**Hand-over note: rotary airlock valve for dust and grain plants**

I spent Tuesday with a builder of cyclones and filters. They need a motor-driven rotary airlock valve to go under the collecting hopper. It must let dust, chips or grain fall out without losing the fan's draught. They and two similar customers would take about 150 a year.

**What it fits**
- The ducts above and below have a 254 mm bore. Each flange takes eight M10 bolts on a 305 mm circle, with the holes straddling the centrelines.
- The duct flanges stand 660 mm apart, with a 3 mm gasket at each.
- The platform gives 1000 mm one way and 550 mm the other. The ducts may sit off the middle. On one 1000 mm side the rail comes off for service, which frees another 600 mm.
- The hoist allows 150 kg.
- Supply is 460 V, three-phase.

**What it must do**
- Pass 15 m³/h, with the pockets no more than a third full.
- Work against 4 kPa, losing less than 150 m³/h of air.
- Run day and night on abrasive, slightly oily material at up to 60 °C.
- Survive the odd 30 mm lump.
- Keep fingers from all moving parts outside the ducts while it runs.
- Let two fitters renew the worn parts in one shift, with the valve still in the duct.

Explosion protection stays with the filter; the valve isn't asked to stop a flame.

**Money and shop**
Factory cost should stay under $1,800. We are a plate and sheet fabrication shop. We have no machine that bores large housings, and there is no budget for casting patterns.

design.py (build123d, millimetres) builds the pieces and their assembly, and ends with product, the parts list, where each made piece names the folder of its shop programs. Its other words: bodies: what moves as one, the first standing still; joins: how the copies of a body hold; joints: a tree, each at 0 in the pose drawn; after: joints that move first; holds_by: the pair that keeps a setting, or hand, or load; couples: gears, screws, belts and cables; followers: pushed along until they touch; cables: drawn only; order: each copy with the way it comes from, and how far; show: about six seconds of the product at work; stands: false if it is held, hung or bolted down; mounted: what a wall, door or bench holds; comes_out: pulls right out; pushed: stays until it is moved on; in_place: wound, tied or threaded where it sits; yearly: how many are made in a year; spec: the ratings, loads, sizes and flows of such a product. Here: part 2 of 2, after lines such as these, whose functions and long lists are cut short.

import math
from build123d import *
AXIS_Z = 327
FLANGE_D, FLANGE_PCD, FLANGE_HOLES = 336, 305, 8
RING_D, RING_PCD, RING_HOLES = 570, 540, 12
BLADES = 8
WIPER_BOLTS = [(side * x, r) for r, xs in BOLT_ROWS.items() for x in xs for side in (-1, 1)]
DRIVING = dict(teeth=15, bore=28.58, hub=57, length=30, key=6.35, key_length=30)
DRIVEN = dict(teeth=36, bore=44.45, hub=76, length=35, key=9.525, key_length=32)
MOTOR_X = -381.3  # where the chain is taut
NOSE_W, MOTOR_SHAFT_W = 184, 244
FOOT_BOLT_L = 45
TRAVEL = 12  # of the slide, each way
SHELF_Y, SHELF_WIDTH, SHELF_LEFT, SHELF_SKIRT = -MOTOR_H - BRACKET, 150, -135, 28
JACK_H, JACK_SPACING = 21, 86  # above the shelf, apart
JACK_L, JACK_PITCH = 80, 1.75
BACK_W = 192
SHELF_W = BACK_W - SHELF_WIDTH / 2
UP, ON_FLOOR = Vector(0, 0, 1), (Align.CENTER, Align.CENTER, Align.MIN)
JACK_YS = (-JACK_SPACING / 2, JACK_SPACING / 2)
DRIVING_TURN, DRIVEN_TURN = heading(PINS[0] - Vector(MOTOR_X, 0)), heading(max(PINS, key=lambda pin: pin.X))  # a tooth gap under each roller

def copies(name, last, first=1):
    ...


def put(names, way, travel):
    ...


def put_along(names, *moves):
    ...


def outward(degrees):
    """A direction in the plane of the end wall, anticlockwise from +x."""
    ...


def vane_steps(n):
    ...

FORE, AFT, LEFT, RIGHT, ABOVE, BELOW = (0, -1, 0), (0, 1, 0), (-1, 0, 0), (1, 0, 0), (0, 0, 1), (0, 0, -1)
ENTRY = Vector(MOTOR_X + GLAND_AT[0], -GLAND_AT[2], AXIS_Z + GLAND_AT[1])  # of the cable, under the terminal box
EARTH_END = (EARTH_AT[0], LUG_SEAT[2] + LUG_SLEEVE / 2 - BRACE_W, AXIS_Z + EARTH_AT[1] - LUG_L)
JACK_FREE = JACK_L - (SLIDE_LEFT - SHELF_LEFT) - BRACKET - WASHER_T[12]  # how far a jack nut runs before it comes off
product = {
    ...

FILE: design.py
    "bodies": {
        "housing": ["Drum-1"],
        "rotor": ["Shaft-1", "Rotor key-1", "Driven sprocket-1", *copies("Bearing inner ring", 2), *copies("Collar screw", 2), *copies("Set screw", 2),
                  *[copy for name in ("Blade", "Web", "Wiper", "Wiper plate") for copy in copies(name, BLADES)],
                  *[copy for name in ("Wiper bolt", "Wiper nut") for copy in copies(name, BLADES * len(WIPER_BOLTS))]],
        "slide": ["Motor slide-1", "Gearmotor-1", "Cable gland-1", *copies("Jack bolt", 2), *copies("Jack lock nut", 2),
                  *[copy for name in ("bolt", "washer", "lock washer", "nut") for copy in copies(f"Foot {name}", 4)]],
        "shutter": ["Guard sliding plate-1", *[copy for name in ("Clinch nut", "Guard washer", "Guard lock washer", "Guard screw") for copy in copies(name, 6, 5)]],
        **{f"jack nut {n}": [f"Jack nut-{n}"] for n in (1, 2)},
        "output": ["Gearmotor shaft-1", "Motor key-1", "Driving sprocket-1", *copies("Set screw", 4, 3)]},
    "joins": [  # guard and earth studs are gun welded; the other welds are MIG
        *[["Drum-1", copy, "weld"] for copy in ("Neck-1", "Neck-2", "End wall-1", "Bolting ring-1", "Brace-1", "Shelf-1")],
        *[[f"Neck-{n}", f"Port flange-{n}", "weld"] for n in (1, 2)],
        *[["Brace-1", copy, "weld"] for copy in ("Neck-2", "Port flange-2", "Shelf-1", "Gusset-1", "Gusset-2", "Earth stud-1")],
        *[["Shelf-1", copy, "weld"] for copy in copies("Gusset", 2)],
        *[["End wall-1", copy, "weld"] for copy in copies("Drive stud", 4) + copies("Guard stud", 2)],
        *[["Side plate-1", copy, "weld"] for copy in copies("Idle stud", 4)],
        *[["Shaft-1", copy, "weld"] for copy in copies("Blade", BLADES)],
        *[[f"Web-{n + 1}", f"Blade-{(n - behind) % BLADES + 1}", "weld"] for n in range(BLADES) for behind in (0, 1)],
        *[["Shaft guard sleeve-1", copy, "weld"] for copy in ("Shaft guard flange-1", "Shaft guard cap-1")],
        *[["Guard back plate-1", copy, "press"] for copy in copies("Clinch nut", 4)],
        *[["Guard sliding plate-1", copy, "press"] for copy in copies("Clinch nut", 6, 5)],
        ["Nameplate-1", "End wall-1", "glue"], ["Arrow decal-1", "Drum-1", "glue"], ["Warning decal-1", "Guard cover-1", "glue"]],
    "joints": [
        # The slide goes inward only with the chain open, and outward as the chain wears longer
        {"name": "tension", "type": "slide", "on": "housing", "moves": "slide", "at": [MOTOR_X, -SHELF_W, AXIS_Z + SHELF_Y], "axis": LEFT,
         "range": [-TRAVEL, TRAVEL], "holds_by": ["Foot washer-1", "Shelf-1"], "after": {f"jack {n}": 360 * TRAVEL / JACK_PITCH for n in (1, 2)}},
        {"name": "shutter", "type": "slide", "on": "housing", "moves": "shutter", "at": [MOTOR_X, -BACK_W, AXIS_Z], "axis": LEFT,
         "range": [-TRAVEL, TRAVEL], "holds_by": ["Guard washer-5", "Guard back plate-1"]},
        # Turned the other way, with the foot bolts slack, a jack nut stays on its washer and draws the slide outward
        *[{"name": f"jack {n}", "type": "screw", "on": "slide", "moves": f"jack nut {n}", "at": [MOTOR_X + SHELF_LEFT, y - SHELF_W, AXIS_Z + SHELF_Y + JACK_H], "axis": LEFT,
           "pitch": JACK_PITCH, "range": [0, 360 * JACK_FREE / JACK_PITCH], "comes_out": True} for n, y in enumerate(JACK_YS, 1)],
        {"name": "motor", "type": "hinge", "on": "slide", "moves": "output", "at": [MOTOR_X, -NOSE_W, AXIS_Z], "axis": FORE},
        {"name": "rotor", "type": "hinge", "on": "housing", "moves": "rotor", "at": [0, 0, AXIS_Z], "axis": FORE}],
    "couples": [{"follows": "rotor", "drive": "motor", "between": ["Driven sprocket-1", "Driving sprocket-1"], "belt": "Chain-1", "ratio": DRIVING["teeth"] / DRIVEN["teeth"]}],
    # With its screws slack the sliding plate goes with the motor's shaft; it is then centred on it by hand
    "followers": [{"joint": "shutter", "between": ["Guard sliding plate-1", "Gearmotor shaft-1"], "pushed": True}],
    "order": [
        {"put": ["Drum-1"]},
        put("Neck-1", ABOVE, 60), put("Neck-2", BELOW, 60),  # fillet welded all round, before the ring is there
        {"group": "wall", "steps": [{"put": ["End wall-1"]}, put(copies("Drive stud", 4), AFT, 60), put(copies("Guard stud", 2), FORE, 20)]},
        # An expanding mandrel holds the drum round and centres wall and ring on its bore while they are tacked
        put("Bolting ring-1", AFT, 20),  # seal welded from the bore and ground flush, stitched outside between the necks
        put("@wall", FORE, 20), put("Port flange-1", ABOVE, 20), put("Port flange-2", BELOW, 20),
        put("Brace-1", LEFT, 250), put("Shelf-1", LEFT, 320), put(copies("Gusset", 2), BELOW, 220), put("Earth stud-1", AFT, 280),
        {"group": "rotor", "steps": [
            {"put": ["Shaft-1"]},
            *[put(f"Blade-{n + 1}", outward(90 + n * 360 / BLADES), 200) for n in range(BLADES)],
            put(copies("Web", BLADES), FORE, 260),  # the welded rotor is straightened between centres before it is painted
            *[step for n in range(1, BLADES + 1) for step in vane_steps(n)]]},
        put("@rotor", AFT, 420),
        {"group": "side", "steps": [{"put": ["Side plate-1"]}, put(copies("Idle stud", 4), FORE, 80)]},
        put("Side gasket-1", AFT, 90), put("@side", AFT, 90),
        put(copies("Rim nut", 3) + copies("Rim nut", 12, 10), RIGHT, 300), put(copies("Rim nut", 9, 4), LEFT, 300), put(copies("Rim bolt", RING_HOLES), AFT, 80),
        *[step for n, end, way in ((1, "Drive", FORE), (2, "Idle", AFT)) for step in (
            put(f"Shaft seal-{n}", way, 120), put(copies("Bearing seat washer", 4 * n, 4 * n - 3), way, 100),
            put([f"Bearing housing-{n}", f"Bearing inner ring-{n}"], way, 120),
            put(copies("Bearing washer", 4 * n, 4 * n - 3), way, 100), put(copies(f"{end} bearing nut", 4), way, 100))],
        put(copies("Collar screw", 2), RIGHT, 270),
        {"group": "cup", "steps": [{"put": ["Shaft guard flange-1"]}, put("Shaft guard sleeve-1", AFT, 20), put("Shaft guard cap-1", AFT, 20)]},
        put("@cup", AFT, 60), put(copies("Shaft guard lock washer", 4), AFT, 60), put(copies("Shaft guard nut", 4), AFT, 60),
        {"group": "slide", "steps": [{"put": ["Motor slide-1"]}, put(copies("Jack bolt", 2), RIGHT, 290), put(copies("Jack lock nut", 2), LEFT, 90)]},
        put_along("@slide", (51, 0, 0), (0, -200, 0)), put(copies("Jack washer", 2), LEFT, 60), put(copies("Jack nut", 2), LEFT, 60),
        put(["Gearmotor-1", "Gearmotor shaft-1"], ABOVE, 450), put("Cable gland-1", BELOW, 300),
        *[put_along(copies("Foot bolt", n, n - 1), (0.5 * side, 0, FOOT_BOLT_L + 0.2), (14 * side, 0, 0), (0, 0, 400)) for n, side in ((2, -1), (4, 1))],
        *[put(copies(f"Foot {name}", 4), BELOW, 220) for name in ("washer", "lock washer", "nut")],
        *[put(f"Earth {name}-1", AFT, 360) for name in ("seat washer", "terminal", "washer", "nut")],
        put(copies("Stud nut", 2), FORE, 80),
        {"group": "back", "steps": [
            {"put": ["Guard back plate-1"]}, put(copies("Clinch nut", 4), AFT, 20),
            {"group": "shutter", "steps": [{"put": ["Guard sliding plate-1"]}, put(copies("Clinch nut", 6, 5), AFT, 20)]},
            put("@shutter", AFT, 20), *[put(copies(f"Guard {name}", 6, 5), FORE, 30) for name in ("washer", "lock washer", "screw")]]},
        put("@back", FORE, 90), put(copies("Stud nut", 4, 3), FORE, 70),
        put("Leg washer-1", FORE, 70), put("Leg bolt-1", FORE, 90), *[put_along(copy, (0, 14, 0), (0, 0, -220)) for copy in ("Leg washer-2", "Leg nut-1")],
        put("Rotor key-1", outward(DRIVEN_TURN), 300), put("Motor key-1", outward(DRIVING_TURN), 300),
        put(["Driven sprocket-1", "Driving sprocket-1"], FORE, 60),
        *[put(f"Set screw-{n + 1}", outward(angle), 300) for n, angle in enumerate((DRIVEN_TURN, DRIVEN_TURN + 90, DRIVING_TURN, DRIVING_TURN + 90))],
        {"put": ["Chain-1"], "in_place": "wound"},  # laid on open, closed by its connecting link and tensioned before the foot nuts are tightened
        put("Guard cover-1", FORE, 80), *[put(copies(f"Guard {name}", 4), FORE, 80) for name in ("washer", "lock washer", "screw")],
        put("Nameplate-1", FORE, 130), put("Arrow decal-1", RIGHT, 60), put_along("Warning decal-1", (0, 0, 10), (0, -60, 0))],
    "show": [{"move": {"motor": 864}, "seconds": 6, "steady": True}],
    "cables": [
        {"d": 9, "finish": "black rubber", "through": [  # six cores from the site's starter: three phases, earth, and the protector's pair in the contactor's coil circuit
            ["slide", ENTRY + UP * 12, BELOW], ["slide", ENTRY - UP * 30, BELOW], ["housing", (ENTRY.X + 90, ENTRY.Y, 4.5), RIGHT]]},
        {"d": 5, "finish": "green plastic", "through": [  # the frame's earth lead, 6 mm2, green and yellow
            ["housing", EARTH_END, BELOW], ["housing", (EARTH_END[0], ENTRY.Y - 10, 2.5), AFT]]}],
    "spec": {
        "size": [854, 485, 2 * AXIS_Z], "grams": 133000, "volts": 460, "watts": 750, "ip": 55,
        "mates": [[copy, f"PCD {FLANGE_PCD}"] for copy in copies("Port flange", 2)],
        "work": [{"drive": "motor", "by": "motor", "out": "rotor", "travel": 150, "newtons": 220000, "rated": 135000}],
        "flows": [{"of": "air", "bar": 0.05, "in": [30, 0, 2 * AXIS_Z - 10], "out": [30, 0, 10], "shut": {"rotor": 0}}],
        "loads": [{"joint": "rotor", "newton_metres": 315}, {"in": "Drum-1", "bar": 0.05}]},
    "stands": False,
    "mounted": copies("Port flange", 2),  # bolted between two ducts, which keep hands from the rotor
}
